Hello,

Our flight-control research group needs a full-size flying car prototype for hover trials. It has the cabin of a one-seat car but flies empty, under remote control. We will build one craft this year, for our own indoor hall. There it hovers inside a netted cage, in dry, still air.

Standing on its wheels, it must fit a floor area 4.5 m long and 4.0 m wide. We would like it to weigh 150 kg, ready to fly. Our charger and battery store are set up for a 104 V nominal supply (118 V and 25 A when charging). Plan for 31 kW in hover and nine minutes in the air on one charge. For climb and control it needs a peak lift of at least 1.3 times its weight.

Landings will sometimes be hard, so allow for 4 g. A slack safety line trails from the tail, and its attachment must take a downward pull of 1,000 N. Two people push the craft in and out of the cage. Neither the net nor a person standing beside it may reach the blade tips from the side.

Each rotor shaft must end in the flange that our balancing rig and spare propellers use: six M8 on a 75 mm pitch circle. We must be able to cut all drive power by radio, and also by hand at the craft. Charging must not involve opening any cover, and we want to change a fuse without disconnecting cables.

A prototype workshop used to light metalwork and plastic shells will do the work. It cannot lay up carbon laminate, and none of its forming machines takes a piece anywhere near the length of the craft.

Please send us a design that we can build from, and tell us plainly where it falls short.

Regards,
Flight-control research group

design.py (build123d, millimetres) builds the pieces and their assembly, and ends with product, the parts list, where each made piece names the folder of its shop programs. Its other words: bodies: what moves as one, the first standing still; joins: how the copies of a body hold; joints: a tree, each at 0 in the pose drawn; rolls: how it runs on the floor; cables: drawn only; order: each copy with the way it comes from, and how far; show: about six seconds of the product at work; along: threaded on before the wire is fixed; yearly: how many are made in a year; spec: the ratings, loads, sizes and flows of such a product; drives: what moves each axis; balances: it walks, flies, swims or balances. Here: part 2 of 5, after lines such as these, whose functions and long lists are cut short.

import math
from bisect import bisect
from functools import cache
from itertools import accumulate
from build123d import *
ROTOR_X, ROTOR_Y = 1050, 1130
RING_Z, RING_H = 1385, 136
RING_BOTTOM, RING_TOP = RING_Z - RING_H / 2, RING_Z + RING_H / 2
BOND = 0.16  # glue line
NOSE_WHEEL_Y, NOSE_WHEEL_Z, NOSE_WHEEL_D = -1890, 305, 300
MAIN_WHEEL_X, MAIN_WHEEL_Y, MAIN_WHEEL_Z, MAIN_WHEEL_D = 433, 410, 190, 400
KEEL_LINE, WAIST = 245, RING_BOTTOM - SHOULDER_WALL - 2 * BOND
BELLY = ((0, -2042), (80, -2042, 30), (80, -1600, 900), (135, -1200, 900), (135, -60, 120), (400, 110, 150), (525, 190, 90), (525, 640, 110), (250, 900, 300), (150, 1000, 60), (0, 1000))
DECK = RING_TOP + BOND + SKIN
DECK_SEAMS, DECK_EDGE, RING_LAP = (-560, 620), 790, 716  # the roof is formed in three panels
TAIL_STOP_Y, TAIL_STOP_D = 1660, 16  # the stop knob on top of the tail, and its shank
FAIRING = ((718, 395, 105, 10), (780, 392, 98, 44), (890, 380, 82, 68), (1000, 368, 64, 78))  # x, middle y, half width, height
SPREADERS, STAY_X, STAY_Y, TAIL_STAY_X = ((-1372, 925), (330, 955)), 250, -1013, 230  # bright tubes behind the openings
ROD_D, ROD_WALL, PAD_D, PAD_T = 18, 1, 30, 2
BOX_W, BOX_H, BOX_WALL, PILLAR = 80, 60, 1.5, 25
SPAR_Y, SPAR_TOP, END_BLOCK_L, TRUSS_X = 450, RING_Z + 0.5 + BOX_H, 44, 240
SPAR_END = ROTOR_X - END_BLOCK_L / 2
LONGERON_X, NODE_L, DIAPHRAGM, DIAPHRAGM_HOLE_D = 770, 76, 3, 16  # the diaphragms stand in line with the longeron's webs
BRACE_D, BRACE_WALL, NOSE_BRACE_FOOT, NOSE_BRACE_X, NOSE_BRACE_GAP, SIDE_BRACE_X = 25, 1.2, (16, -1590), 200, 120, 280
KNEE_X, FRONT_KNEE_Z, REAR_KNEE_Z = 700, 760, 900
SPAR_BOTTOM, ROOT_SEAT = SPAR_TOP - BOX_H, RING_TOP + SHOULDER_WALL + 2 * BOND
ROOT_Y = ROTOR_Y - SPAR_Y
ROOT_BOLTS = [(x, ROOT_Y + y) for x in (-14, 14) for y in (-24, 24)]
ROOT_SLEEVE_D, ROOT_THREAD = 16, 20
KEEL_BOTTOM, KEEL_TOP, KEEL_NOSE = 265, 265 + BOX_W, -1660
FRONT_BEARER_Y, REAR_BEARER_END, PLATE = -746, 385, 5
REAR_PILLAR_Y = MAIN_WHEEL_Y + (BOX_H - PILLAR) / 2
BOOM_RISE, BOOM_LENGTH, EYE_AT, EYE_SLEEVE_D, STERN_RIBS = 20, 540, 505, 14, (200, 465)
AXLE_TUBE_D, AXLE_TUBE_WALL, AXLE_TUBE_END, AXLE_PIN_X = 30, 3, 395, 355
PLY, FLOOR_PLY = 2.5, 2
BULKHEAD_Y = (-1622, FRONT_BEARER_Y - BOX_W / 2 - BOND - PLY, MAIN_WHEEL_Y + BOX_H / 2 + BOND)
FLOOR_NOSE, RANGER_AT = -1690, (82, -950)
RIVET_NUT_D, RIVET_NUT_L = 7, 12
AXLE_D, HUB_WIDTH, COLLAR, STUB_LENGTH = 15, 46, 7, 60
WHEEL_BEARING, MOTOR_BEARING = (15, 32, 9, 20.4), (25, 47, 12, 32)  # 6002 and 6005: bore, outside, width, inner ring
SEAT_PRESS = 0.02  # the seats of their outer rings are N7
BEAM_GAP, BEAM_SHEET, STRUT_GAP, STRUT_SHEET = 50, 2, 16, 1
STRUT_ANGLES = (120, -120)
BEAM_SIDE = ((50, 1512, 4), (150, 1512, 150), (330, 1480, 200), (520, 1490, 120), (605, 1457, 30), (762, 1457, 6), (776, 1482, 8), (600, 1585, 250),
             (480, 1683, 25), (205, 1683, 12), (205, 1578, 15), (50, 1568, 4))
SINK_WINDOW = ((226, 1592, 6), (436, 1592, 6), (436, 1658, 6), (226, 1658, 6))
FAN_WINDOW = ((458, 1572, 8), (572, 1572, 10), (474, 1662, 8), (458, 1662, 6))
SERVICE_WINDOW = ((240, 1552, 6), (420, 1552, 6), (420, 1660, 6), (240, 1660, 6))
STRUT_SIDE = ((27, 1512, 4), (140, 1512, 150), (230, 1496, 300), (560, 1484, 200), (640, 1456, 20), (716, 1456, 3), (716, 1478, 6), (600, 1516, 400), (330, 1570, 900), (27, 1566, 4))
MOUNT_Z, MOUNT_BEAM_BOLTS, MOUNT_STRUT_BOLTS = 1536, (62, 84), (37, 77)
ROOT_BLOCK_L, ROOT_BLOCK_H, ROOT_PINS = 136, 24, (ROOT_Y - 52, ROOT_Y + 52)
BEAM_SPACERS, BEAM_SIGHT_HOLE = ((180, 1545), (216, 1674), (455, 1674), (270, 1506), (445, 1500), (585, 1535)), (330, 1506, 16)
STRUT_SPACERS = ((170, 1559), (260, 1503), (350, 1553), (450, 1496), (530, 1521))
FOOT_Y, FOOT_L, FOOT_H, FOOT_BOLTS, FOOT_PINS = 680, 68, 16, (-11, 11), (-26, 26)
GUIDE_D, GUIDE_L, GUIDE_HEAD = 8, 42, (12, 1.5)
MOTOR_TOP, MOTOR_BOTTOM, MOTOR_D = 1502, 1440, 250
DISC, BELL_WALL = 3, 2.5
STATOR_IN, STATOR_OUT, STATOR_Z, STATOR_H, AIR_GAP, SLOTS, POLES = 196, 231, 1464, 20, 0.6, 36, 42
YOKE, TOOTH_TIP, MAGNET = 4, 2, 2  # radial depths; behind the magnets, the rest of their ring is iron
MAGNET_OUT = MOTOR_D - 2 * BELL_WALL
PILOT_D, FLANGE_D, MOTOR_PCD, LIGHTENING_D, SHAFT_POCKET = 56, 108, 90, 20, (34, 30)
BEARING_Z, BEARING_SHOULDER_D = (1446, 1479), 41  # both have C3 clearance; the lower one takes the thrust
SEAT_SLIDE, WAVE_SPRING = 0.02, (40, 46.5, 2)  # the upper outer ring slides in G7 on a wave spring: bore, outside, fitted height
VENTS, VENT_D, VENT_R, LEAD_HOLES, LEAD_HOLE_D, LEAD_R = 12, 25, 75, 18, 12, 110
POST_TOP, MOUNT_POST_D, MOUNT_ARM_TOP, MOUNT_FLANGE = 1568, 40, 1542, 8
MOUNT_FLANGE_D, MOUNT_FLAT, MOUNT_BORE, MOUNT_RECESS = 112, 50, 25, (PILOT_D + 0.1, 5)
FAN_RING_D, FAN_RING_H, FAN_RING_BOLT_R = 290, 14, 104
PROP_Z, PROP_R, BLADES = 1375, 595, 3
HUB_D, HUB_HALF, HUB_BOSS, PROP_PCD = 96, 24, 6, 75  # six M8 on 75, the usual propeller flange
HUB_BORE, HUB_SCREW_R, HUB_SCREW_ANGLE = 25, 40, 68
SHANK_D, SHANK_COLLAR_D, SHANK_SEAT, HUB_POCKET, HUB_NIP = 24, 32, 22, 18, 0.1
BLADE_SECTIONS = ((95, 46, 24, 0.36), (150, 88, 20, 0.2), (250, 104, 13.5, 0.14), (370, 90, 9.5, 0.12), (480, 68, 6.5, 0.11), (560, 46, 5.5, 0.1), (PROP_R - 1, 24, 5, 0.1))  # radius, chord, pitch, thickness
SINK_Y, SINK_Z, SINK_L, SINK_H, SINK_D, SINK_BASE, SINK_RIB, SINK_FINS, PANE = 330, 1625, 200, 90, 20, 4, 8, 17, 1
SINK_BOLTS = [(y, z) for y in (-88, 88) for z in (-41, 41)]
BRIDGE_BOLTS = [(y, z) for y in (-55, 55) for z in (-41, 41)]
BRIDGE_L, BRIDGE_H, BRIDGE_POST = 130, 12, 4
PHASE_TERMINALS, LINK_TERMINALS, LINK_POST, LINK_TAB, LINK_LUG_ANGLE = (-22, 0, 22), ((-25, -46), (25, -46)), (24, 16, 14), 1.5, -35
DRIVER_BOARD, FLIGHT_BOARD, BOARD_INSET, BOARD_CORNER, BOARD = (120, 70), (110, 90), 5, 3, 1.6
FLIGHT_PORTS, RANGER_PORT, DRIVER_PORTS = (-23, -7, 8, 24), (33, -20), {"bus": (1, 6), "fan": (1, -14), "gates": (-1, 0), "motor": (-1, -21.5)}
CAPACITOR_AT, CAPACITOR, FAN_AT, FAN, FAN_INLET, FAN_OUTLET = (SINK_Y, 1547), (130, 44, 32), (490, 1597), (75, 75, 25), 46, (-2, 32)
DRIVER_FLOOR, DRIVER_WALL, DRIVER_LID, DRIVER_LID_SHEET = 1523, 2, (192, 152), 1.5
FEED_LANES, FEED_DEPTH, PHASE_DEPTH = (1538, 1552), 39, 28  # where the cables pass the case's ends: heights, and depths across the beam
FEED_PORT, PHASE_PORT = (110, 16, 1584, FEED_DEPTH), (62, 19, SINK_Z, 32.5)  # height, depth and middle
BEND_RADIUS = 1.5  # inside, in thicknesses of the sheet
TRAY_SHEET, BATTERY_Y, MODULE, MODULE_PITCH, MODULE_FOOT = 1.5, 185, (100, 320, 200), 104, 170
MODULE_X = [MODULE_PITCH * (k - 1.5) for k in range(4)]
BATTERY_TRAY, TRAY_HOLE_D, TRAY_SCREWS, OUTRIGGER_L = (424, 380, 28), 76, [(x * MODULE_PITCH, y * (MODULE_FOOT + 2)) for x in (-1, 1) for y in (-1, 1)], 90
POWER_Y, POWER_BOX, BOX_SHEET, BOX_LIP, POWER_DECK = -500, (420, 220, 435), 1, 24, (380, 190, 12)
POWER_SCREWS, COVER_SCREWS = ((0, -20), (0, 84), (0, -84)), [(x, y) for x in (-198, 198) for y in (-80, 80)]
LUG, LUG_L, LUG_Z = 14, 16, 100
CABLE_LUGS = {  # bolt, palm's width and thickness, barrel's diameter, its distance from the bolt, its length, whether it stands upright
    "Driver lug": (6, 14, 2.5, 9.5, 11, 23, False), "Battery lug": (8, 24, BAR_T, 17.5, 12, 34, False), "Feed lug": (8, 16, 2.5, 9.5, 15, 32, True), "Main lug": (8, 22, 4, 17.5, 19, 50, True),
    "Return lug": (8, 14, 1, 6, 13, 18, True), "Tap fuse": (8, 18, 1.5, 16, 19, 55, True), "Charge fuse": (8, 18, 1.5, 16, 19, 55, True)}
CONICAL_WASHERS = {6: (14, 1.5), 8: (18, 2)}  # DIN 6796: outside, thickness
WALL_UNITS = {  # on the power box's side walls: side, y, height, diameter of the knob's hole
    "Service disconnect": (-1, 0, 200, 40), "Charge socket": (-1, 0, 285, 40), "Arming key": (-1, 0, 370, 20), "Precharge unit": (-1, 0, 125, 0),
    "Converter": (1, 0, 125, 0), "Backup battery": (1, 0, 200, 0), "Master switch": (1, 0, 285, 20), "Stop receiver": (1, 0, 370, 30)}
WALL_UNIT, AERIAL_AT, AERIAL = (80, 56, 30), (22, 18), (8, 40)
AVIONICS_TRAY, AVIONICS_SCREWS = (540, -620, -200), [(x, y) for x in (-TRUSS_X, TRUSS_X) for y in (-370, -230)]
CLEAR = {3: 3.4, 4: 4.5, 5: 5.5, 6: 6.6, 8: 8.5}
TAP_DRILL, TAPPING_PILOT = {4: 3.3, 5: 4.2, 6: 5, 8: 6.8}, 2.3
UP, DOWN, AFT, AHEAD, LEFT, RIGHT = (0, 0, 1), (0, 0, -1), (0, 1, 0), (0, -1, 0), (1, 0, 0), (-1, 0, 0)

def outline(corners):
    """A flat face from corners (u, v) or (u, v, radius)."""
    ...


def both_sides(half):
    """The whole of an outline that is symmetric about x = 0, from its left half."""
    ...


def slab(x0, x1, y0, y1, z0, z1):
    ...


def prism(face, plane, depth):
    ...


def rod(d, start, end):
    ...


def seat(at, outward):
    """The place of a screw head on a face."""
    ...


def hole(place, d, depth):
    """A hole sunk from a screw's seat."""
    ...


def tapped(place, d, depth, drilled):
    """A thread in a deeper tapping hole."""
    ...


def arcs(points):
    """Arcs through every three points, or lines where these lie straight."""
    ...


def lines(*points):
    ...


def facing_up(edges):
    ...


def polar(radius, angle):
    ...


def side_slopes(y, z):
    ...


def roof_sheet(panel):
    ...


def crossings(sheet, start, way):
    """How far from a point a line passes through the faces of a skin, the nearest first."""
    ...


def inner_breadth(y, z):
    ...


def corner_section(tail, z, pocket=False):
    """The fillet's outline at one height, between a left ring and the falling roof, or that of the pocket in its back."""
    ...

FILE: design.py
@cache
def corner_fillet(tail, left=True):
    if not left:
        return mirror(corner_fillet(tail), Plane.YZ)
    heights = [RING_Z - 64 * math.cos(math.pi * (k + 1) / 14) / math.cos(math.pi / 14) for k in range(13)]
    with BuildPart() as part:
        add(Solid.make_loft([corner_section(tail, z) for z in heights]))
        add(Solid.make_loft([corner_section(tail, z, pocket=True) for z in heights[1:-1]]), mode=Mode.SUBTRACT)
    return part.solid()


def make_left_nose_fillet():
    return corner_fillet(0)


def make_right_nose_fillet():
    return corner_fillet(0, left=False)


def make_left_tail_fillet():
    return corner_fillet(1)


def make_right_tail_fillet():
    return corner_fillet(1, left=False)


@cache
def make_left_fairing():
    base = ROOT_SEAT
    arch = lambda x, y, half, high, drop: Wire([Edge.make_ellipse(half, high + drop, Plane((x, y, base - drop), AFT, LEFT), 0, 180), *lines((x, y - half, base - drop), (x, y + half, base - drop))])
    with BuildPart() as part:
        add(Solid.make_loft([arch(*row, 0) for row in FAIRING]))
        add(Solid.make_loft([arch(x + (4, 0, 0, 1)[k], y, half - 3, high - 2.2, 1) for k, (x, y, half, high) in enumerate(FAIRING)]), mode=Mode.SUBTRACT)
        add(slab(0, DECK_EDGE + 1, 0, ROTOR_Y, base - 1, DECK + BOND), mode=Mode.SUBTRACT)
    return part.solid()


def make_right_fairing():
    return mirror(make_left_fairing(), Plane.YZ)


# ---------------------------------------------------------------- bulkheads and floor
def bulkhead(y, low, high, foot, rim, holes=(), gap=0):
    """A frame whose edge follows the skin, drawn as (x, z); foot: its lower edge from the middle outward; gap: a way through its lower rim."""
    edge = lambda z: min(inner_breadth(face, z) for face in (y, y + PLY)) - BOND * (1 + side_slopes(y, z)[1] ** 2)
    side = [Vector(edge(z := low + (high - low) * k / 120), z) for k in range(121)]
    right = [Vector(-p.X, p.Y) for p in side[::-1]]
    bottom = [right[-1], *((-x, z) for x, z in foot[::-1]), *foot, side[0]]
    heights = [low + rim + (high - low - 2 * rim) * k / 4 for k in range(5)]
    window = [(edge(z) - rim * math.hypot(1, side_slopes(y, z)[1]), z, 25) for z in heights]
    with BuildPart() as part:
        with BuildSketch():
            add(facing_up([*arcs(side), *lines(side[-1], right[0]), *arcs(right), *lines(*bottom)]))
            for corners in holes or [both_sides(window)]:
                add(outline(corners), mode=Mode.SUBTRACT)
            if gap:
                add(outline(oblong(gap, 3 * rim, 0, 0, low)), mode=Mode.SUBTRACT)
        extrude(amount=PLY)
    return part.solid()


def make_nose_bulkhead():
    return bulkhead(BULKHEAD_Y[0], KEEL_TOP + BOND, 980, (), 55)


def make_pillar_bulkhead():
    return bulkhead(BULKHEAD_Y[1], KEEL_TOP + BOND, WAIST - 2, (), 60, gap=NOSE_BRACE_GAP)


def make_rear_bulkhead():
    pod, top = ((300, 460, 30), (560, 460, 40), (500, 720, 120), (300, 880, 25)), ((300, 1060, 25), (400, 1060, 40), (555, 1205, 14), (300, 1205, 30))
    holes = [both_sides(((205, 410, 50), (205, 1205, 50))), *([(side * x, z, r) for x, z, r in corners] for corners in (pod, top) for side in (1, -1))]
    return bulkhead(BULKHEAD_Y[2], MAIN_WHEEL_Z + MAIN_WHEEL_D / 2 + 15, WAIST - 45, ((REAR_BEARER_END - 5, KEEL_TOP - 25), (REAR_BEARER_END - 5, MAIN_WHEEL_Z + MAIN_WHEEL_D / 2 + 15)), 70, holes)


def make_floor():
    with BuildPart() as part:
        with BuildSketch():
            add(outline(both_sides(BELLY)))
            offset(amount=-3)
            add(outline(both_sides(((REAR_BEARER_END - 5, FLOOR_NOSE), (REAR_BEARER_END - 5, MAIN_WHEEL_Y - 18)))), mode=Mode.INTERSECT)
            with Locations(RANGER_AT):
                Circle(8, mode=Mode.SUBTRACT)
                with GridLocations(0, 32, 1, 2):
                    Circle(CLEAR[3] / 2, mode=Mode.SUBTRACT)
        extrude(amount=FLOOR_PLY)
    return part.solid()


def make_stern_plate():
    with BuildPart() as part:
        with BuildSketch():
            add(outline(both_sides(((378, 14, 6), (378, 335, 60), (240, 472, 200), (140, 575, 50)))))
            with Locations((0, EYE_AT)):
                Circle(11, mode=Mode.SUBTRACT)
        extrude(amount=FLOOR_PLY)
    return part.solid()


# ---------------------------------------------------------------- welded frame
def tube(width, height, length, start=0.0, end=0.0, wall=BOX_WALL):
    """Box section along y, from y = 0; its ends are mitred about x."""
    lean = lambda angle: height / 2 * math.tan(math.radians(angle))
    sides = ((-lean(start), -height / 2), (length - lean(end), -height / 2), (length + lean(end), height / 2), (lean(start), height / 2))
    with BuildPart() as part:
        add(prism(outline(sides), Plane.YZ.offset(-width / 2), width))
        add(slab(wall - width / 2, width / 2 - wall, -height, length + height, wall - height / 2, height / 2 - wall), mode=Mode.SUBTRACT)
    return part.solid()


def vented(width, height, length, start=0.0, end=0.0, rivet_nuts=()):
    """A frame tube with a vent for welding, and holes in its top for rivet nuts."""
    with BuildPart() as part:
        add(tube(width, height, length, start, end))
        hole(seat((width / 2, length / 2, 0), LEFT), 4, 5)
        for y in rivet_nuts:
            hole(Pos(0, y, height / 2), RIVET_NUT_D, 5)
    return part.solid()


SPAR_HALF, TIP_FROM = LONGERON_X - NODE_L / 2 - DIAPHRAGM, LONGERON_X + NODE_L / 2 + DIAPHRAGM


@cache
def make_spar():
    return tube(BOX_W, BOX_H, 2 * SPAR_HALF)


@cache
def make_spar_node():
    return tube(BOX_W, BOX_H, NODE_L)


@cache
def make_spar_tip():
    return tube(BOX_W, BOX_H, SPAR_END - TIP_FROM)


@cache
def make_diaphragm():
    """It is welded in between two lengths of the spar, and keeps the section square where the beam's torque leaves it."""
    return plate(oblong(BOX_W, BOX_H, 0), DIAPHRAGM, [(0, 0, DIAPHRAGM_HOLE_D)])


@cache
def make_spar_end():
    """A solid end takes a beam's four bolts, and passes their couple into all four walls of the spar."""
    with BuildPart() as part:
        Box(END_BLOCK_L, BOX_W, BOX_H)
        for x, y in ROOT_BOLTS:
            tapped(Pos(x, y - ROOT_Y, BOX_H / 2), 8, ROOT_THREAD, BOX_H)
        for z in (-14, 14):
            hole(seat((END_BLOCK_L / 2, 0, z), LEFT), 25, END_BLOCK_L)
    return part.solid()


LONGERON_L = 2 * SPAR_Y - BOX_W
KEEL_L = MAIN_WHEEL_Y - BOX_H / 2 - KEEL_NOSE
KEEL_NUTS = [POWER_Y + y for _, y in POWER_SCREWS]
PILLAR_FOOT = Vector(TRUSS_X, FRONT_BEARER_Y, KEEL_TOP + BOX_H)
PILLAR_RUN = Vector(TRUSS_X, -SPAR_Y, SPAR_BOTTOM) - PILLAR_FOOT
PILLAR_LEAN = math.degrees(math.atan2(PILLAR_RUN.Y, PILLAR_RUN.Z))
BOOM = Pos(0, MAIN_WHEEL_Y + BOX_H / 2, KEEL_BOTTOM + 35) * Rot(BOOM_RISE, 0, 0)
STERN_RIB_L = TAIL_STAY_X + (PAD_D - PILLAR) / 2
TIE_FOOT = (BOOM * Pos(0, STERN_RIBS[1], PILLAR / 2)).position
TIE_RUN = Vector(0, SPAR_Y + BOX_W / 2 - 14, SPAR_BOTTOM) - TIE_FOOT
TIE_LEAN = math.degrees(math.atan2(-TIE_RUN.Y, TIE_RUN.Z))


@cache
def make_longeron():
    """It sets the front beam's torque against the rear one's, close to their roots."""
    return vented(BOX_W, BOX_H, LONGERON_L)


@cache
def make_tray_rail():
    return vented(PILLAR, PILLAR, LONGERON_L, rivet_nuts={y + LONGERON_L / 2 for _, y in AVIONICS_SCREWS})


def make_keel():
    return vented(BOX_H, BOX_W, KEEL_L, rivet_nuts=[y - KEEL_NOSE for y in KEEL_NUTS])


@cache
def make_outrigger():
    """It carries a corner of the battery tray; the large hole clears a module's nut."""
    with BuildPart() as part:
        add(tube(PILLAR, PILLAR, OUTRIGGER_L))
        for x, d in ((MODULE_PITCH / 2, 16), (MODULE_PITCH, RIVET_NUT_D)):
            hole(Pos(0, x - BOX_H / 2, PILLAR / 2), d, 5)
    return part.solid()


def make_front_bearer():
    return tube(BOX_W, BOX_H, 2 * (TRUSS_X + PILLAR))


def make_rear_bearer():
    return vented(BOX_H, BOX_W, 2 * REAR_BEARER_END)


@cache
def make_front_pillar():
    return vented(PILLAR, PILLAR, PILLAR_RUN.length, -PILLAR_LEAN, -PILLAR_LEAN)


@cache
def make_rear_pillar():
    return vented(PILLAR, PILLAR, SPAR_BOTTOM - KEEL_TOP)


def make_tail_boom():
    with BuildPart() as part:
        add(tube(PILLAR, PILLAR, BOOM_LENGTH, BOOM_RISE))
        hole(Pos(0, EYE_AT, PILLAR / 2), EYE_SLEEVE_D + 0.2, PILLAR)
    return part.solid()


def make_tail_tie():
    """It takes the tether's pull from the boom to the rear spar."""
    return vented(PILLAR, PILLAR, TIE_RUN.length, TIE_LEAN - BOOM_RISE, TIE_LEAN)


@cache
def make_stern_rib():
    return tube(PILLAR, PILLAR, STERN_RIB_L)


def turned(*profile):
    """A round piece from its half section, as (radius, height) or (radius, height, chamfer)."""
    points = []
    for k, corner in enumerate(profile):
        at = Vector(*corner[:2])
        points += [at + (Vector(*profile[(k + step) % len(profile)][:2]) - at).normalized() * corner[2] for step in (-1, 1)] if sum(corner[2:]) else [at]
    with BuildPart() as part:
        with BuildSketch(Plane.XZ):
            add(facing_up(lines(*points, points[0])))
        revolve(axis=Axis.Z)
    return part.solid()


def sleeve(bore, outside, length, edge=0.3, lead_in=0):
    return turned((bore / 2, 0, lead_in), (outside / 2, 0, edge), (outside / 2, length, edge), (bore / 2, length, lead_in))


def threaded_pillar(outside, length, thread, depths):
    """A round post, drilled through and tapped so deep from its foot and its top."""
    with BuildPart() as part:
        add(sleeve(TAP_DRILL[thread], outside, length, 0.5))
        for place, depth in zip((seat((0, 0, 0), DOWN), Pos(0, 0, length)), depths):
            if depth:
                hole(place, thread, depth)
    return part.solid()


@cache
def make_root_sleeve():
    """It stands on the spar's end and through the ring, so that the beam's bolts clamp no plastic."""
    return sleeve(CLEAR[8], ROOT_SLEEVE_D, ROOT_SEAT - SPAR_TOP)


def make_eye_sleeve():
    return sleeve(CLEAR[8], EYE_SLEEVE_D, PILLAR)


def plate(corners, thickness, holes=(), windows=()):
    """A flat plate from its outline, with round holes (u, v, diameter) and windows."""
    with BuildPart() as part:
        with BuildSketch():
            add(outline(corners))
            for u, v, d in holes:
                with Locations((u, v)):
                    Circle(d / 2, mode=Mode.SUBTRACT)
            for window in windows:
                add(outline(window), mode=Mode.SUBTRACT)
        extrude(amount=thickness)
    return part.solid()


def oblong(width, height, radius, u=0, v=0):
    return [(u + a * width / 2, v + b * height / 2, radius) for a, b in ((-1, -1), (1, -1), (1, 1), (-1, 1))]


@cache
def make_fork_plate():
    back, tip = KEEL_NOSE + 110, NOSE_WHEEL_Y - 20
    corners = ((back, KEEL_BOTTOM + 8, 6), (back, KEEL_TOP - 8, 6), (KEEL_NOSE, KEEL_TOP - 8), (tip, NOSE_WHEEL_Z + 22, 16),
               (tip, NOSE_WHEEL_Z - 18, 16), (KEEL_NOSE - 70, KEEL_BOTTOM + 24, 60), (KEEL_NOSE, KEEL_BOTTOM + 8))
    return plate(corners, PLATE, [(NOSE_WHEEL_Y, NOSE_WHEEL_Z, CLEAR[8])])


@cache
def make_axle_hanger():
    half, low = BOX_H / 2 + 4, MAIN_WHEEL_Z - 28
    return plate(((-half, KEEL_TOP + 4, 3), (-half, MAIN_WHEEL_Z + 30, 80), (-24, low, 18), (24, low, 18), (half, MAIN_WHEEL_Z + 30, 80), (half, KEEL_TOP + 4, 3)), PLATE, [(0, MAIN_WHEEL_Z, AXLE_TUBE_D + 0.3)])


def make_axle_web():
    low = MAIN_WHEEL_Z + AXLE_TUBE_D / 2
    middle = (KEEL_BOTTOM + low) / 2
    return plate(oblong(660, KEEL_BOTTOM - low, 0, 0, middle), BEAM_SHEET, [(110 * k, middle, 24) for k in range(-2, 3)])


def make_axle_tube():
    with BuildPart() as part:
        add(rod(AXLE_TUBE_D, (0, 0, -AXLE_TUBE_END), (0, 0, AXLE_TUBE_END)))
        hole(Pos(0, 0, AXLE_TUBE_END), AXLE_TUBE_D - 2 * AXLE_TUBE_WALL, 2 * AXLE_TUBE_END)
        for z in (-AXLE_PIN_X, AXLE_PIN_X):
            hole(seat((0, AXLE_TUBE_D / 2, z), AFT), 6.1, AXLE_TUBE_D)
    return part.solid()


def mitred_rod(start, end, faces, d=ROD_D, wall=ROD_WALL):
    """Round tube along z whose ends are cut to what they meet; faces: the rise of each end along x and y."""
    with BuildPart() as part:
        add(rod(d, (0, 0, start - d), (0, 0, end + d)))
        hole(Pos(0, 0, end + d), d - 2 * wall, end - start + 2 * d)
        for z, (along_x, along_y), keep in zip((start, end), faces, (Keep.TOP, Keep.BOTTOM)):
            split(bisect_by=Plane((0, 0, z), z_dir=(-along_x, -along_y, 1)), keep=keep)
    return part.solid()


FRONT_KNEE, REAR_KNEE = PILLAR_FOOT + PILLAR_RUN * (FRONT_KNEE_Z - PILLAR_FOOT.Z) / PILLAR_RUN.Z, Vector(TRUSS_X, REAR_PILLAR_Y, REAR_KNEE_Z)
BRACES = {  # on the left: foot, the face it stands on, head under a spar, tube
    "nose": ((*NOSE_BRACE_FOOT, KEEL_TOP), UP, (NOSE_BRACE_X, -SPAR_Y), (BRACE_D, BRACE_WALL)),
    "side": ((SIDE_BRACE_X, MAIN_WHEEL_Y, KEEL_TOP), UP, (SIDE_BRACE_X, -SPAR_Y), (BRACE_D, BRACE_WALL)),
    "front knee": (FRONT_KNEE + Vector(PILLAR / 2, 0), LEFT, (KNEE_X, -REAR_PILLAR_Y), (ROD_D, ROD_WALL)),
    "rear knee": (REAR_KNEE + Vector(PILLAR / 2, 0), LEFT, (KNEE_X, REAR_PILLAR_Y), (ROD_D, ROD_WALL))}
KNEE_TIE_L = 2 * TRUSS_X - PILLAR


def brace_line(name, side=1):
    """A brace's own frame, with z from its foot to its head and x level, and its length."""
    foot, _, head, _ = BRACES[name]
    foot, head = (Vector(side * x, y, z) for x, y, z in (foot, (*head, SPAR_BOTTOM)))
    return Plane(foot, Vector(UP).cross(head - foot), head - foot), (head - foot).length


def brace_cuts(name, side=1):
    (frame, length), (_, face, _, section) = brace_line(name, side), BRACES[name]
    normals = [frame.to_local_coords(frame.origin + Vector(normal)) for normal in (face, UP)]
    return 0, length, [(-n.X / n.Z, -n.Y / n.Z) for n in normals], *section


def brace(start, end, faces, d=ROD_D, wall=ROD_WALL):
    """A round frame tube with a vent for welding."""
    with BuildPart() as part:
        add(mitred_rod(start, end, faces, d, wall))
        hole(seat((d / 2, 0, (start + end) / 2), LEFT), 4, 4)
    return part.solid()


@cache
def make_nose_brace():
    """The pair props the keel's nose against the front spar."""
    return brace(*brace_cuts("nose"))


@cache
def make_side_brace():
    """It passes the nose brace's thrust on to the main axle."""
    return brace(*brace_cuts("side"))


def make_left_front_knee():
    return brace(*brace_cuts("front knee"))


def make_right_front_knee():
    return brace(*brace_cuts("front knee", -1))


@cache
def make_rear_knee():
    return brace(*brace_cuts("rear knee"))


@cache
def make_knee_tie():
    return brace(0, KNEE_TIE_L, ((0, 0), (0, 0)))


def mitre(reach, side):
    """The flat cut that lets the pad on a tube's end lie on a skin; reach(u, v): where the skin lies over a point of its section."""
    slopes = ((reach(6, 0) - reach(-6, 0)) / 12, (reach(0, 6) - reach(0, -6)) / 12)
    pad = Plane((0, 0, 0), z_dir=Vector(-slopes[0], -slopes[1], 1) * side).offset(PAD_T)
    face = [pad.origin, *(pad.from_local_coords(polar(PAD_D / 2, 30 * k)) for k in range(12))]
    return side * (min(side * (reach(p.X, p.Y) - p.Z) for p in face) - BOND / 2), slopes


@cache
def make_tube_pad():
    with BuildPart() as part:
        with BuildSketch():
            Circle(PAD_D / 2)
            Circle(2, mode=Mode.SUBTRACT)  # vent for welding
        extrude(amount=PAD_T)
    return part.solid()


@cache
def spreader_cuts(k):
    y, z = SPREADERS[k]
    half, slopes = mitre(lambda u, v: inner_breadth(y + u, z + v), 1)
    return -half, half, ([-s for s in slopes], slopes)


@cache
def stay_cuts():
    high, head = mitre(lambda u, v: crossings(roof_sheet(0), (STAY_X + u, STAY_Y + v, 0), UP)[0], 1)
    return KEEL_TOP + PILLAR + PAD_T + 2 * BOND, high, ((0, 0), head)


@cache
def tail_stay_cuts():
    high, head = mitre(lambda u, v: crossings(roof_sheet(2), (TAIL_STAY_X + u, TIE_FOOT.Y + v, 0), UP)[0], 1)
    rise = math.radians(BOOM_RISE)
    return TIE_FOOT.Z + (PAD_T + BOND) / math.cos(rise), high, ((0, math.tan(rise)), head)


@cache
def tail_stop_seat():
    """The stop knob's collar lies on the rear roof like a tube's pad, but from above."""
    high, slopes = mitre(lambda u, v: crossings(roof_sheet(2), (u, TAIL_STOP_Y + v, 0), UP)[-1], -1)
    return Location(Plane((0, TAIL_STOP_Y, high), LEFT, (0, -slopes[1], 1)))


def make_stay_bearer():
    return tube(PILLAR, PILLAR, 2 * STAY_X + PAD_D)


def make_front_spreader():
    return mitred_rod(*spreader_cuts(0))


def make_rear_spreader():
    return mitred_rod(*spreader_cuts(1))


@cache
def make_left_stay():
    return mitred_rod(*stay_cuts())


def make_right_stay():
    return mirror(make_left_stay(), Plane.YZ)


@cache
def make_left_tail_stay():
    return mitred_rod(*tail_stay_cuts())


def make_right_tail_stay():
    return mirror(make_left_tail_stay(), Plane.YZ)


# ---------------------------------------------------------------- wheels
STUB_SEAT = MAIN_WHEEL_X - HUB_WIDTH / 2 - AXLE_TUBE_END
STUB_NUT = STUB_SEAT + HUB_WIDTH + COLLAR


@cache
def make_stub_axle():
    plug, journal, end = AXLE_TUBE_D / 2 - AXLE_TUBE_WALL - 0.15, AXLE_D / 2 - 0.005, STUB_NUT + 18
    with BuildPart() as part:
        add(turned((0, -STUB_LENGTH), (plug, -STUB_LENGTH, 1), (plug, 0), (AXLE_TUBE_D / 2, 0, 0.5), (AXLE_TUBE_D / 2, 8, 0.5), (10, 8), (10, STUB_SEAT), (journal, STUB_SEAT),
                   (journal, STUB_NUT - 4, 0.5), (4.7, STUB_NUT - 4), (4.7, STUB_NUT), (6, STUB_NUT), (6, end, 1.2), (0, end)))
        hole(seat((0, 15, AXLE_PIN_X - AXLE_TUBE_END), AFT), 6.1, 30)
    return part.solid()


def make_nose_axle():
    return threaded_pillar(AXLE_D - 0.01, BOX_H, 8, (18, 18))


@cache
def make_wheel_collar():
    return sleeve(AXLE_D + 0.3, 20, COLLAR)


@cache
def make_hub_spacer():
    return sleeve(AXLE_D + 0.3, 20, HUB_WIDTH - 2 * WHEEL_BEARING[2])


def wheel_hub():
    seat_r, half = (WHEEL_BEARING[1] - SEAT_PRESS) / 2, HUB_WIDTH / 2
    step = half - WHEEL_BEARING[2]
    return turned((seat_r, -half), (24, -half, 2), (24, half, 2), (seat_r, half), (seat_r, step), (14, step), (14, -step), (seat_r, -step))


def tyre(diameter, rim, width):
    with BuildPart() as part:
        with BuildSketch(Plane.XZ):
            add(outline(((rim / 2, -width * 0.38), (diameter / 2 - width * 0.45, -width / 2, 20), (diameter / 2, -width * 0.4, width * 0.3), (diameter / 2, width * 0.4, width * 0.3),
                         (diameter / 2 - width * 0.45, width / 2, 20), (rim / 2, width * 0.38))))
        revolve(axis=Axis.Z)
    return part.solid()


MAIN_RIM, NOSE_RIM = 290, 215


@cache
def make_main_wheel():
    with BuildPart() as part:
        add(sleeve(MAIN_RIM - 26, MAIN_RIM, 46, 4).moved(Pos(0, 0, -23)))
        with BuildSketch(Plane.XY.offset(-11)):
            with PolarLocations(0, 3):
                Polygon((18, -15), (100, -17), (132, -42), (132, 42), (100, 17), (18, 15), align=None)
        extrude(amount=22)
        add(wheel_hub())
    return part.solid()


@cache
def make_main_tyre():
    with BuildPart() as part:
        add(tyre(MAIN_WHEEL_D, MAIN_RIM, 62))
        with PolarLocations(MAIN_WHEEL_D / 2, 18, start_angle=10):
            Box(44, 9, 70, mode=Mode.SUBTRACT)
    return part.solid()


def make_nose_wheel():
    with BuildPart() as part:
        add(sleeve(NOSE_RIM - 22, NOSE_RIM, 32, 3).moved(Pos(0, 0, -16)))
        add(wheel_hub())
        add([rod(2.5, polar(21, 22.5 * k + (25, -25)[k % 4 > 1]) + Vector(UP) * (17, -17)[k % 2], polar(NOSE_RIM / 2 - 7, 22.5 * k)) for k in range(16)])
    return part.solid()


def make_nose_tyre():
    return tyre(NOSE_WHEEL_D, NOSE_RIM, 48)


@cache
def bearing_ring(size, outer):
    bore, outside, width, inner = size
    return sleeve(inner + 0.6, outside, width, 0.5) if outer else sleeve(bore, inner, width, 0.1, 0.5)


# ---------------------------------------------------------------- beams and struts; plates are drawn as (y, z)
ROOT_PIN_Z, FOOT_Z = ROOT_SEAT + ROOT_BLOCK_H / 2 + 2, RING_TOP + FOOT_H / 2 + 1
BEAM_BOLTS = [*((y, MOUNT_Z - 5) for y in MOUNT_BEAM_BOLTS), *((y, ROOT_PIN_Z) for y in ROOT_PINS)]
STRUT_ROOT_BOLTS = [(y, MOUNT_Z - 4) for y in MOUNT_STRUT_BOLTS]
STRUT_BOLTS = [*((FOOT_Y + y, FOOT_Z + 2) for y in FOOT_PINS), *STRUT_SPACERS]

BEAM_HOLES = [*((*at, 8.2) for at in BEAM_BOLTS), *((*at, CLEAR[5]) for at in BEAM_SPACERS)]
SINK_SCREWS = [(SINK_Y + y, SINK_Z + z) for y, z in SINK_BOLTS]
CAPACITOR_FEET, FAN_FEET = ((-22, 0), (22, 0)), ((-32, -32), (32, 32))
DRIVER_SCREWS = [*SINK_SCREWS, *((at[0] + y, at[1] + z) for at, feet in ((CAPACITOR_AT, CAPACITOR_FEET), (FAN_AT, FAN_FEET)) for y, z in feet)]
DRIVER_ROOF = SINK_Z + SINK_H / 2 + 0.3
DRIVER_MIDDLE = (SINK_Y, (DRIVER_FLOOR + DRIVER_ROOF) / 2)
DRIVER_LID_SCREWS = [(SINK_Y + y, z) for y in (-85, 85) for z in (DRIVER_FLOOR + 3, DRIVER_ROOF - 3)]


@cache
def make_window_plate():
    return plate(BEAM_SIDE, BEAM_SHEET, [*BEAM_HOLES, *((*at, CLEAR[4]) for at in DRIVER_SCREWS)], (SINK_WINDOW, FAN_WINDOW))


@cache
def make_beam_plate():
    """The driver's terminals and sockets are reached through its window."""
    return plate(BEAM_SIDE, BEAM_SHEET, [*BEAM_HOLES, BEAM_SIGHT_HOLE, *((*at, CLEAR[3]) for at in DRIVER_LID_SCREWS)], (SERVICE_WINDOW,))


@cache
def make_strut_plate():
    return plate(STRUT_SIDE, STRUT_SHEET, [*((*at, 6.2) for at in STRUT_ROOT_BOLTS), *((*at, CLEAR[4]) for at in STRUT_BOLTS)])


@cache
def make_beam_spacer():
    return threaded_pillar(12, BEAM_GAP, 5, (14, 14))


@cache
def make_strut_spacer():
    return threaded_pillar(9, STRUT_GAP, 4, (0, STRUT_GAP))


@cache
def make_root_block():
    with BuildPart() as part:
        Box(BEAM_GAP, ROOT_BLOCK_L, ROOT_BLOCK_H, align=(Align.CENTER, Align.CENTER, Align.MIN))
        for x, y in ROOT_BOLTS:
            hole(Pos(x, y - ROOT_Y, ROOT_BLOCK_H), CLEAR[8], ROOT_BLOCK_H)
        for y, d in ((-37, 18), (0, 25), (37, 18)):
            hole(Pos(0, y, ROOT_BLOCK_H), d, ROOT_BLOCK_H)
        for y in ROOT_PINS:
            for side in (-1, 1):
                tapped(seat((side * BEAM_GAP / 2, y - ROOT_Y, ROOT_PIN_Z - ROOT_SEAT), (side, 0, 0)), 8, 18, BEAM_GAP)
    return part.solid()


@cache
def make_guide_post():
    """A strut's foot slides 24 up a pair of these as its beam bends, so that the struts centre the ring but do not lift it."""
    (head, high), bore = GUIDE_HEAD, CLEAR[5] / 2
    return turned((bore, 0), (GUIDE_D / 2, 0, 0.5), (GUIDE_D / 2, GUIDE_L - high), (head / 2, GUIDE_L - high), (head / 2, GUIDE_L, 0.3), (bore, GUIDE_L))


@cache
def make_strut_foot():
    with BuildPart() as part:
        Box(STRUT_GAP, FOOT_L, FOOT_H, align=(Align.CENTER, Align.CENTER, Align.MIN))
        for y in FOOT_BOLTS:
            hole(Pos(0, y, FOOT_H), CLEAR[GUIDE_D], FOOT_H)
        for y in FOOT_PINS:
            hole(seat((STRUT_GAP / 2, y, FOOT_Z + 2 - RING_TOP), LEFT), 4, STRUT_GAP)
    return part.solid()


def mount_arms():
    """The mount's three arms and its post, seen from above."""
    half, tip = BEAM_GAP / 2, MOUNT_BEAM_BOLTS[1] + 12
    beam = both_sides(((11, 0), (11, 52, 6.5), (half, 52, 2), (half, tip, 3)))
    strut = both_sides(((STRUT_GAP / 2, 0), (STRUT_GAP / 2, MOUNT_STRUT_BOLTS[1] + 8, 2)))
    with BuildSketch() as arms:
        add([outline(beam), *(Rot(0, 0, angle) * outline(strut) for angle in STRUT_ANGLES)])
        Circle(MOUNT_POST_D / 2)
        fillet([v for v in arms.vertices() if abs(Vector(v).length - MOUNT_POST_D / 2) < 0.01], 6.5)
    return arms.sketch


def mount_base():
    arms = mount_arms()
    with BuildSketch() as base:
        add(arms)
        Circle(MOUNT_FLANGE_D / 2)
        Rectangle(BEAM_GAP, MOUNT_BEAM_BOLTS[0], align=(Align.CENTER, Align.MIN))
        fillet([v for v in base.vertices() if abs(Vector(v).length - MOUNT_FLANGE_D / 2) < 0.01 and abs(v.Y) > 1], 6.5)
        split(bisect_by=Plane.XZ.offset(MOUNT_FLAT), keep=Keep.BOTTOM)
    return base.sketch


MOUNT_POCKET = oblong(24, 32, 6.5, 0, sum(MOUNT_BEAM_BOLTS) / 2)


@cache
def make_motor_mount():
    arms, base, top = mount_arms(), mount_base(), POST_TOP - MOTOR_TOP
    with BuildPart() as part:
        extrude(base, MOUNT_FLANGE, UP)
        extrude(arms, MOUNT_ARM_TOP - MOTOR_TOP, UP)
        add(rod(MOUNT_POST_D, (0, 0, 0), (0, 0, top)))
        hole(Pos(0, 0, top), MOUNT_BORE, top)
        hole(seat((0, 0, 0), DOWN), *MOUNT_RECESS)
        extrude(outline(MOUNT_POCKET), top, UP, mode=Mode.SUBTRACT)
        with PolarLocations(MOTOR_PCD / 2, 6):
            Hole(CLEAR[8] / 2)
        for y, z in BEAM_BOLTS[:2]:
            hole(seat((BEAM_GAP / 2, y, z - MOTOR_TOP), LEFT), 8, BEAM_GAP)
        for angle in STRUT_ANGLES:
            for y, z in STRUT_ROOT_BOLTS:
                hole(Rot(0, 0, angle) * seat((STRUT_GAP / 2, y, z - MOTOR_TOP), LEFT), 6, STRUT_GAP)
            hole(Rot(0, 0, angle) * seat((STRUT_GAP / 2, sum(MOUNT_STRUT_BOLTS) / 2, (MOUNT_ARM_TOP - MOTOR_TOP + MOUNT_FLANGE) / 2), LEFT), LIGHTENING_D, STRUT_GAP)
    return part.solid()


# ---------------------------------------------------------------- motors and propellers
HOUSING_FLANGE = MOTOR_TOP - DISC - 12
SHAFT_NUT_Z, HUB_TOP = BEARING_Z[1] + MOTOR_BEARING[2] + 3, PROP_Z + HUB_HALF
BELL_FLOOR = MOTOR_BOTTOM + DISC


def ring_of(radius, count, z, start=0, outward=UP):
    return [seat(polar(radius, start + 360 * k / count) + Vector(0, 0, z), outward) for k in range(count)]


@cache
def make_stator_carrier():
    rim, under = STATOR_IN / 2 - 0.025, MOTOR_TOP - DISC
    with BuildPart() as part:
        add(turned((PILOT_D / 2 + 0.025, MOTOR_TOP), (PILOT_D / 2 + 0.025, under), (rim - 2.5, under), (rim - 2.5, STATOR_Z - 2), (rim, STATOR_Z - 2, 0.8), (rim, STATOR_Z + STATOR_H),
                   (rim + 1.5, STATOR_Z + STATOR_H), (rim + 1.5, under), (MOTOR_D / 2, under), (MOTOR_D / 2, MOTOR_TOP, 1)))
        for places, d in ((ring_of(MOTOR_PCD / 2, 6, MOTOR_TOP), CLEAR[8]), (ring_of(VENT_R, VENTS, MOTOR_TOP, 15), VENT_D), (ring_of(LEAD_R, LEAD_HOLES, MOTOR_TOP), LEAD_HOLE_D)):
            for place in places:
                hole(place, d, DISC)
    return part.solid()


@cache
def make_bearing_housing():
    low, top, width, spring = BEARING_Z[0], MOTOR_TOP + 3, MOTOR_BEARING[2], BEARING_Z[1] - WAVE_SPRING[2]
    tight, sliding, shoulder = (MOTOR_BEARING[1] - SEAT_PRESS) / 2, (MOTOR_BEARING[1] + SEAT_SLIDE) / 2, BEARING_SHOULDER_D / 2
    with BuildPart() as part:
        add(turned((tight, low, 0.5), (PILOT_D / 2, low, 0.5), (PILOT_D / 2, HOUSING_FLANGE), (FLANGE_D / 2, HOUSING_FLANGE, 2), (FLANGE_D / 2, MOTOR_TOP - DISC, 0.5), (PILOT_D / 2, MOTOR_TOP - DISC),
                   (PILOT_D / 2, top, 0.5), (sliding, top, 0.5), (sliding, spring), (shoulder, spring), (shoulder, low + width), (tight, low + width)))
        for places, d in ((ring_of(MOTOR_PCD / 2, 6, MOTOR_TOP - DISC), 8), (ring_of((PILOT_D + FLANGE_D) / 4, 6, MOTOR_TOP - DISC, 30), LIGHTENING_D)):
            for place in places:
                hole(place, d, 12)
    return part.solid()


@cache
def make_rotor_shaft():
    """The lower bearing's seat is k5; above it the journal is g6, so that the bearing passes it freely."""
    tight, journal, step = MOTOR_BEARING[0] / 2 + 0.004, MOTOR_BEARING[0] / 2 - 0.006, BEARING_Z[0] + MOTOR_BEARING[2] + 1
    flange, top, neck, recess, (pocket, deep) = HUB_D / 2, SHAFT_NUT_Z + 10, (HUB_TOP + 14, MOTOR_BOTTOM - 9), HUB_TOP + HUB_BOSS + 1, SHAFT_POCKET
    with BuildPart() as part:
        add(turned((0, HUB_TOP + deep), (pocket / 2, HUB_TOP + deep), (pocket / 2, recess), (PILOT_D / 2 + 0.025, recess), (PILOT_D / 2 + 0.025, HUB_TOP, 0.5),
                   (flange, HUB_TOP, 0.5), (flange, neck[0]), (25, neck[0]), (25, neck[1]),
                   (flange, neck[1]), (flange, MOTOR_BOTTOM, 0.5), (15, MOTOR_BOTTOM), (15, BEARING_Z[0], 0.3), (tight, BEARING_Z[0]), (tight, step), (journal, step + 1), (journal, SHAFT_NUT_Z - 3.5, 0.5),
                   (8.6, SHAFT_NUT_Z - 3.5), (8.6, SHAFT_NUT_Z - 0.5), (10, SHAFT_NUT_Z - 0.5), (10, top, 1), (0, top)))
        for place in ring_of(PROP_PCD / 2, 6, HUB_TOP, 30, DOWN):
            hole(place, 8, 14)
        for place in ring_of(PROP_PCD / 2, 6, MOTOR_BOTTOM):
            hole(place, 5, 9)
    return part.solid()


@cache
def make_motor_bell():
    top, inside = MOTOR_TOP - DISC - 1, MAGNET_OUT / 2 + 0.025
    with BuildPart() as part:
        add(turned((15.025, MOTOR_BOTTOM), (MOTOR_D / 2, MOTOR_BOTTOM, 1.5), (MOTOR_D / 2, top, 0.5), (inside, top, 0.5), (inside, STATOR_Z - 1), (inside - 1, STATOR_Z - 1), (inside - 1, BELL_FLOOR), (15.025, BELL_FLOOR)))
        for places, d in ((ring_of(PROP_PCD / 2, 6, BELL_FLOOR), CLEAR[5]), (ring_of(VENT_R, VENTS, BELL_FLOOR, 15), VENT_D), (ring_of(FAN_RING_BOLT_R, 3, BELL_FLOOR), 5.4)):
            for place in places:
                hole(place, d, DISC)
    return part.solid()


@cache
def make_cooling_ring():
    low = MOTOR_BOTTOM - FAN_RING_H
    with BuildPart() as part:
        add(sleeve(HUB_D + 4, FAN_RING_D, 1.5).moved(Pos(0, 0, low)))
        add(sleeve(MOTOR_D - 6, FAN_RING_D, 1.5).moved(Pos(0, 0, MOTOR_BOTTOM - 1.5)))
        with Locations((0, 0, low + FAN_RING_H / 2)):
            with PolarLocations(FAN_RING_D / 2 - 24, 12):
                Box(44, 1.5, FAN_RING_H)
            with PolarLocations(FAN_RING_BOLT_R, 3):
                Cylinder(6, FAN_RING_H)
                Hole(CLEAR[4] / 2)
    return part.solid()


@cache
def make_stator():
    inner, outer = STATOR_IN / 2 + YOKE, STATOR_OUT / 2 - TOOTH_TIP
    with BuildPart() as part:
        add(sleeve(STATOR_IN, STATOR_OUT, STATOR_H).moved(Pos(0, 0, STATOR_Z)))
        with Locations((0, 0, STATOR_Z + STATOR_H / 2)):
            with PolarLocations((inner + outer) / 2, SLOTS):
                Box(outer - inner, 16, STATOR_H + 12)
    return part.solid()


@cache
def make_magnet_ring():
    inside = STATOR_OUT / 2 + AIR_GAP
    with BuildPart() as part:
        add(sleeve(2 * inside, MAGNET_OUT, STATOR_H + 2).moved(Pos(0, 0, STATOR_Z - 1)))
        with Locations((0, 0, STATOR_Z + STATOR_H / 2)):
            with PolarLocations(inside, POLES):
                Box(2 * MAGNET, 2, STATOR_H + 4, mode=Mode.SUBTRACT)
    return part.solid()


@cache
def make_bearing_spacer():
    return sleeve(MOTOR_BEARING[0] + 0.3, 31, BEARING_Z[1] - BEARING_Z[0] - MOTOR_BEARING[2])


@cache
def make_shaft_washer():
    return sleeve(20.3, 31, 3)


@cache
def make_shaft_nut():
    with BuildPart() as part:
        add(sleeve(20, 32, 7.6, 0.5))
        with PolarLocations(16, 4):
            Box(4, 4, 20, mode=Mode.SUBTRACT)
    return part.solid()


def hub_pocket():
    """The room for the three blades' lugs."""
    half = SHANK_COLLAR_D / 2 + 4.5
    return outline([(*tuple(Vector(SHANK_SEAT, y).rotate(Axis.Z, 120 * k))[:2], 4.5) for k in range(BLADES) for y in (-half, half)])


def hub_blank():
    return turned((0, HUB_NIP), (HUB_D / 2, HUB_NIP, 0.5), (HUB_D / 2, HUB_HALF, 2), (PILOT_D / 2, HUB_HALF), (PILOT_D / 2, HUB_HALF + HUB_BOSS, 1), (0, HUB_HALF + HUB_BOSS))


@cache
def make_hub_half():
    """Its parting face stands back from the blades' axes, so that the bolts draw the two halves onto their shanks.
    Three screws of its own keep the propeller whole off the shaft; each half's plain holes face the other's tapped ones."""
    with BuildPart() as part:
        add(hub_blank())
        extrude(hub_pocket(), HUB_POCKET, UP, mode=Mode.SUBTRACT)
        for place in ring_of(PROP_PCD / 2, 6, HUB_HALF, 30):
            hole(place, CLEAR[8], HUB_HALF)
        for angle, d in ((HUB_SCREW_ANGLE, 5), (-HUB_SCREW_ANGLE, CLEAR[5])):
            for place in ring_of(HUB_SCREW_R, BLADES, HUB_HALF, angle):
                hole(place, d, HUB_HALF)
        hole(Pos(0, 0, HUB_HALF + HUB_BOSS), HUB_BORE, HUB_HALF)
        for k in range(BLADES):
            add(rod(SHANK_D, polar(SHANK_SEAT - 1, 120 * k), polar(HUB_D, 120 * k)), mode=Mode.SUBTRACT)
    return part.solid()


def aerofoil(radius, chord, pitch, thickness):
    """A blade's section, with its leading edge toward +y; in short straights."""
    half = lambda s: 5 * thickness * (0.297 * s ** 0.5 - 0.126 * s - 0.352 * s ** 2 + 0.284 * s ** 3 - 0.1 * s ** 4)
    shares = [((k / 9) ** 2, math.copysign(1, k)) for k in range(-9, 10)]
    points = [Vector(radius, chord * (0.38 - s), chord * (side * half(s) + 0.14 * s * (1 - s))).rotate(Axis.X, pitch) for s, side in shares]
    return Wire(lines(*points, points[0]))


@cache
def make_blade_ccw():
    with BuildPart() as part:
        add(Solid.make_loft([aerofoil(*section) for section in ((62, 30, 26, 0.7), *BLADE_SECTIONS)]))
        add(rod(SHANK_D, (SHANK_SEAT - 1, 0, 0), (70, 0, 0)))
        add(slab(SHANK_SEAT - 6, SHANK_SEAT - 0.05, 1 - SHANK_COLLAR_D / 2, SHANK_COLLAR_D / 2 - 1, 0.05 - HUB_POCKET, HUB_POCKET - 0.05))  # the lug takes the pull and keys the pitch
        add(rod(SHANK_COLLAR_D, (HUB_D / 2 + 0.05, 0, 0), (HUB_D / 2 + 5, 0, 0)))
    return part.solid()


@cache
def make_blade_cw():
    return mirror(make_blade_ccw(), Plane.XZ)


# ---------------------------------------------------------------- drivers; drawn on the beam's plate, with z across the beam
def sink_section():
    """The heat sink's extrusion, as (height, depth)."""
    inner, base = SINK_H / 2 - SINK_RIB, SINK_D - SINK_BASE
    pitch = 2 * inner / (SINK_FINS + 1)
    fins = [point for k in range(1, SINK_FINS + 1) for v in [pitch * k - inner] for point in ((v - 0.5, base), (v - 0.5, 0.5), (v + 0.5, 0.5), (v + 0.5, base))]
    return [(-SINK_H / 2, 0), (-inner, 0), (-inner, base), *fins, (inner, base), (inner, 0), (SINK_H / 2, 0), (SINK_H / 2, SINK_D), (-SINK_H / 2, SINK_D)]


@cache
def make_heat_sink():
    with BuildPart() as part:
        with BuildSketch(Plane.YZ):
            add(outline(sink_section()))
        extrude(amount=SINK_L / 2, both=True)
        for u, v in SINK_BOLTS:
            tapped(seat((u, v, 0), DOWN), 4, 11, SINK_D)
        for u, v in BRIDGE_BOLTS:
            tapped(Pos(u, v, SINK_D), 4, 11, SINK_D)
    return part.solid()


SINK_PANE = oblong(SINK_L + 20, SINK_H, 2)


@cache
def make_sink_pane():
    """It shuts the fins' channels behind the window, so that the fan's air runs their whole length."""
    return plate(SINK_PANE, PANE, [(*at, CLEAR[4]) for at in SINK_BOLTS])


@cache
def make_driver_case():
    """It fills the beam from plate to plate round the driver, bedded in silicone, and leads the fan's air into the heat sink."""
    room, channel, fins = (SINK_L + 0.6, DRIVER_ROOF - DRIVER_FLOOR), SINK_H / 2 - SINK_RIB, PANE + SINK_D - SINK_BASE
    start, end, mouth = SINK_Y + room[0] / 2 + DRIVER_WALL, FAN_AT[0] - FAN[0] / 2 - 0.2, [FAN_AT[1] + v for v in FAN_OUTLET]
    duct = lambda wall: outline(((start, SINK_Z - channel - wall), (end, mouth[0] - wall), (end, mouth[1] + wall), (start, SINK_Z + channel + wall)))
    with BuildPart() as part:
        with BuildSketch():
            with Locations(DRIVER_MIDDLE):
                RectangleRounded(*(size + 2 * DRIVER_WALL for size in room), DRIVER_WALL)
                Rectangle(*room, mode=Mode.SUBTRACT)
        extrude(amount=BEAM_GAP)
        extrude(duct(3), FAN[2], UP)
        extrude(duct(0), FAN[2] - DRIVER_WALL, UP, mode=Mode.SUBTRACT)
        add(slab(2 * SINK_Y - start, start, SINK_Z - channel, SINK_Z + channel, 0, fins), mode=Mode.SUBTRACT)
        add(slab(SINK_Y - SINK_L / 2 - 11, SINK_Y + SINK_L / 2 + 11, SINK_Z - SINK_H / 2 - 0.3, DRIVER_ROOF, 0, PANE + 0.2), mode=Mode.SUBTRACT)
        for at in DRIVER_LID_SCREWS:
            add(rod(7.5, (*at, BEAM_GAP - 14), (*at, BEAM_GAP)))
            hole(Pos(*at, BEAM_GAP), TAPPING_PILOT, 12)
        for (high, deep, *middle), y in zip((PHASE_PORT, FEED_PORT), DRIVER_ENDS):
            add(prism(outline(oblong(high, deep, 4, *middle)), Plane.YZ.offset(y), DRIVER_WALL), mode=Mode.SUBTRACT)
    return part.solid()


DRIVER_ENDS = (SINK_Y - SINK_L / 2 - 0.3 - DRIVER_WALL, SINK_Y + SINK_L / 2 + 0.3)
PLUG_DEPTH = PANE + SINK_D + BRIDGE_H + BOARD + 3


def port_grommet(port, wall, holes):
    """It closes a port, and grips the cables ahead of their plugs."""
    width, height, *middle = port
    with BuildPart() as part:
        add(plate(oblong(width, height, 4, *middle), wall, holes))
        add([plate(oblong(width + 3, height + 3, 5.5, *middle), 1.5, holes).moved(Pos(0, 0, z)) for z in (-1.5, wall)])
    return part.solid()


@cache
def make_phase_seal():
    return port_grommet(PHASE_PORT, DRIVER_WALL, [*((SINK_Z + v, PHASE_DEPTH, 8) for v in PHASE_TERMINALS), (SINK_Z + DRIVER_PORTS["motor"][1], PLUG_DEPTH, 3)])


@cache
def make_feed_seal():
    return port_grommet(FEED_PORT, DRIVER_WALL, [*((z, FEED_DEPTH, 10) for z in FEED_LANES), *((SINK_Z + DRIVER_PORTS[name][1], PLUG_DEPTH, d) for name, d in (("bus", 6), ("fan", 3)))])


@cache
def make_driver_lid():
    return plate(oblong(*DRIVER_LID, 6, *DRIVER_MIDDLE), DRIVER_LID_SHEET, [(*at, CLEAR[3]) for at in DRIVER_LID_SCREWS])


def board_holes(size):
    return [(a * (size[0] / 2 - BOARD_INSET), b * (size[1] / 2 - BOARD_INSET)) for a in (-1, 1) for b in (-1, 1)]


@cache
def make_power_bridge():
    with BuildPart() as part:
        Box(BRIDGE_L, SINK_H, 3, align=(Align.CENTER, Align.CENTER, Align.MIN))
        Box(BRIDGE_L, DRIVER_BOARD[1] - 2, BRIDGE_H - BRIDGE_POST, align=(Align.CENTER, Align.CENTER, Align.MIN))
        add([slab(-BRIDGE_L / 2 - 14, 2 - BRIDGE_L / 2, v - 7, v + 7, 1, BRIDGE_H - BRIDGE_POST) for v in PHASE_TERMINALS])
        for at in LINK_TERMINALS:
            extrude(outline(oblong(*LINK_POST[:2], 2, *at)), LINK_POST[2], UP)
            hole(Pos(*at, LINK_POST[2]), 6, 12)
        for u, v in board_holes(DRIVER_BOARD):
            add(rod(6, (u, v, 0), (u, v, BRIDGE_H)))
            hole(Pos(u, v, BRIDGE_H), 3, 9)
        for u, v in BRIDGE_BOLTS:
            hole(Pos(u, v, 3), CLEAR[4], 3)
    return part.solid()


def board(size):
    return plate(oblong(*size, BOARD_CORNER), BOARD, [(*at, 3.2) for at in board_holes(size)])


@cache
def make_driver_board():
    return board(DRIVER_BOARD)


def make_flight_board():
    return board(FLIGHT_BOARD)


@cache
def unit(size, threads=(), d=4, depth=8, edge=2):
    """A bought unit standing on z = 0, with tapped holes in its base."""
    with BuildPart() as part:
        Box(*size, align=(Align.CENTER, Align.CENTER, Align.MIN))
        fillet(part.edges().filter_by(Axis.Z), edge)
        for at in threads:
            hole(seat((*at, 0), DOWN), d, depth)
    return part.solid()


def threads_at(points, d, depth, z=0, way=1):
    return [{"male": False, "d": d, "pitch": {3: 0.5, 4: 0.7, 5: 0.8, 6: 1, 8: 1.25, 20: 1}[d], "from": [*at, z], "to": [*at, z + way * depth]} for at in points]


WALL_FEET, RANGER_FEET = ((-30, 0), (30, 0)), ((0, -16), (0, 16))
LINK_TOP = PANE + SINK_D + LINK_POST[2]


@cache
def make_capacitor():
    """Its two flat tabs lie on the bridge's terminals: 30 nH in all, so 21 V of overshoot at 142 A in 200 ns."""
    half, edge = LINK_POST[0] / 2, CAPACITOR[1] / 2
    with BuildPart() as part:
        add(unit(CAPACITOR, CAPACITOR_FEET, depth=12))
        for u, v in LINK_TERMINALS:
            bolt = SINK_Z + v - CAPACITOR_AT[1]
            add(slab(u - half, u + half, edge - 3, edge - 1.5, CAPACITOR[2], LINK_TOP))
            add(slab(u - half, u + half, edge - 3, bolt + LINK_POST[1] / 2, LINK_TOP, LINK_TOP + LINK_TAB))
            hole(Pos(u, bolt, LINK_TOP + LINK_TAB), CLEAR[6], LINK_TAB)
    return part.solid()


@cache
def make_fan():
    """A radial blower: it draws through the three-cornered window, and blows along the beam. The heat sink then gives 0.3 K/W, 45 K in hover."""
    inside = FAN[2] - 2
    with BuildPart() as part:
        add(unit(FAN, FAN_FEET, depth=12, edge=4))
        add(rod(FAN[0] - 8, (0, 0, 2), (0, 0, inside)), mode=Mode.SUBTRACT)
        add(slab(-FAN[0] / 2, 0, *FAN_OUTLET, 2, inside), mode=Mode.SUBTRACT)
        hole(seat((0, 0, 0), DOWN), FAN_INLET, 2)
        add(rod(26, (0, 0, 10), (0, 0, inside)))
        with Locations((0, 0, inside)):
            with PolarLocations(FAN_INLET / 2 + 2, 12):
                Box(8, 1, inside - 4, align=(Align.CENTER, Align.CENTER, Align.MAX))
    return part.solid()


@cache
def cable_lug(name):
    """Its palm lies on z = 0 about the bolt; its barrel runs on along x, or stands upright."""
    bolt, width, palm, barrel, reach, length, stands = CABLE_LUGS[name]
    with BuildPart() as part:
        with BuildSketch():
            Circle(width / 2)
            Rectangle(reach + 1, width, align=(Align.MIN, Align.CENTER))
            Circle(CLEAR[bolt] / 2, mode=Mode.SUBTRACT)
        extrude(amount=palm)
        add(rod(barrel, lug_mouth(name, palm / 2 - length if stands else -length).position, lug_mouth(name).position))
    return part.solid()


def lug_mouth(name, out=0):
    """Where the cable leaves a lug, or so far beyond."""
    *_, barrel, reach, length, stands = CABLE_LUGS[name]
    return Pos(reach, 0, length + out) if stands else Pos(reach + length + out, 0, barrel / 2 + 0.5)


@cache
def conical_washer(d):
    """As it lies when the bolt is tight."""
    return sleeve(d + 0.4, *CONICAL_WASHERS[d], 0)


# ---------------------------------------------------------------- battery, power box and avionics
def folded(profile, width, sheet, holes):
    """Sheet folded along its width (y), from its outer profile (x, z); holes: (seat, diameter)."""
    points = [Vector(*p) for p in profile]
    normals = [(b - a).normalized().rotate(Axis.Z, 90) for a, b in zip(points, points[1:])]
    inner = [p + step * sheet for p, step in zip(points, (normals[0], *(a + b for a, b in zip(normals, normals[1:])), normals[-1]))]
    bend = lambda k, radius: radius * (0 < k < len(points) - 1)
    corners = [*((p.X, p.Y, bend(k, (BEND_RADIUS + 1) * sheet)) for k, p in enumerate(points)), *((p.X, p.Y, bend(k, BEND_RADIUS * sheet)) for k, p in reversed(list(enumerate(inner))))]
    with BuildPart() as part:
        with BuildSketch(Plane.XZ):
            add(outline(corners))
        extrude(amount=width / 2, both=True)
        for place, d in holes:
            hole(place, d, sheet)
    return part.solid()


def channel(width, height):
    return (-width / 2, height), (-width / 2, 0), (width / 2, 0), (width / 2, height)


def battery_tray_sheet():
    """It lies across the craft, so that its flanges carry the modules' overhang."""
    holes = [*((seat((y, x, 0), DOWN), 8.7) for x in MODULE_X for y in (-MODULE_FOOT, MODULE_FOOT)), *((seat((y, x, 0), DOWN), CLEAR[5]) for x, y in TRAY_SCREWS),
             *((seat((k * MODULE_PITCH, x, 0), DOWN), TRAY_HOLE_D) for x in MODULE_X for k in (-1, 0, 1))]
    return channel(BATTERY_TRAY[1], BATTERY_TRAY[2]), BATTERY_TRAY[0], TRAY_SHEET, holes


def wall_holes(side):
    half, high = side * POWER_BOX[0] / 2, POWER_BOX[2]
    holes = [(Pos(x, y, high), 5.4) for x, y in COVER_SCREWS if x * side > 0]
    for on, y, z, d in WALL_UNITS.values():
        holes += [(seat((half, y + u, z), (side, 0, 0)), size) for u, size in (*((u, CLEAR[4]) for u, _ in WALL_FEET), (0, d)) if size and on == side]
    on, y, z, _ = WALL_UNITS["Stop receiver"]
    return holes + [(seat((half, y + AERIAL_AT[0], z - side * AERIAL_AT[1]), (side, 0, 0)), AERIAL[0] + 2)] * (on == side)


def power_box_sheet():
    """The floor and the left wall."""
    half, high = POWER_BOX[0] / 2, POWER_BOX[2]
    holes = [*((seat((*at, 0), DOWN), CLEAR[5]) for at in POWER_SCREWS), *wall_holes(1)]
    return ((-half, 0), (half, 0), (half, high), (half - BOX_LIP, high)), POWER_BOX[1], BOX_SHEET, holes


def switch_wall_sheet():
    half, high = POWER_BOX[0] / 2, POWER_BOX[2]
    return ((BOX_LIP - half, high), (-half, high), (-half, BOX_SHEET)), POWER_BOX[1], BOX_SHEET, wall_holes(-1)


COVER_END, LUG_X = POWER_BOX[1] / 2 + BOX_SHEET + 2, POWER_BOX[0] / 2 - BOX_SHEET - LUG / 2
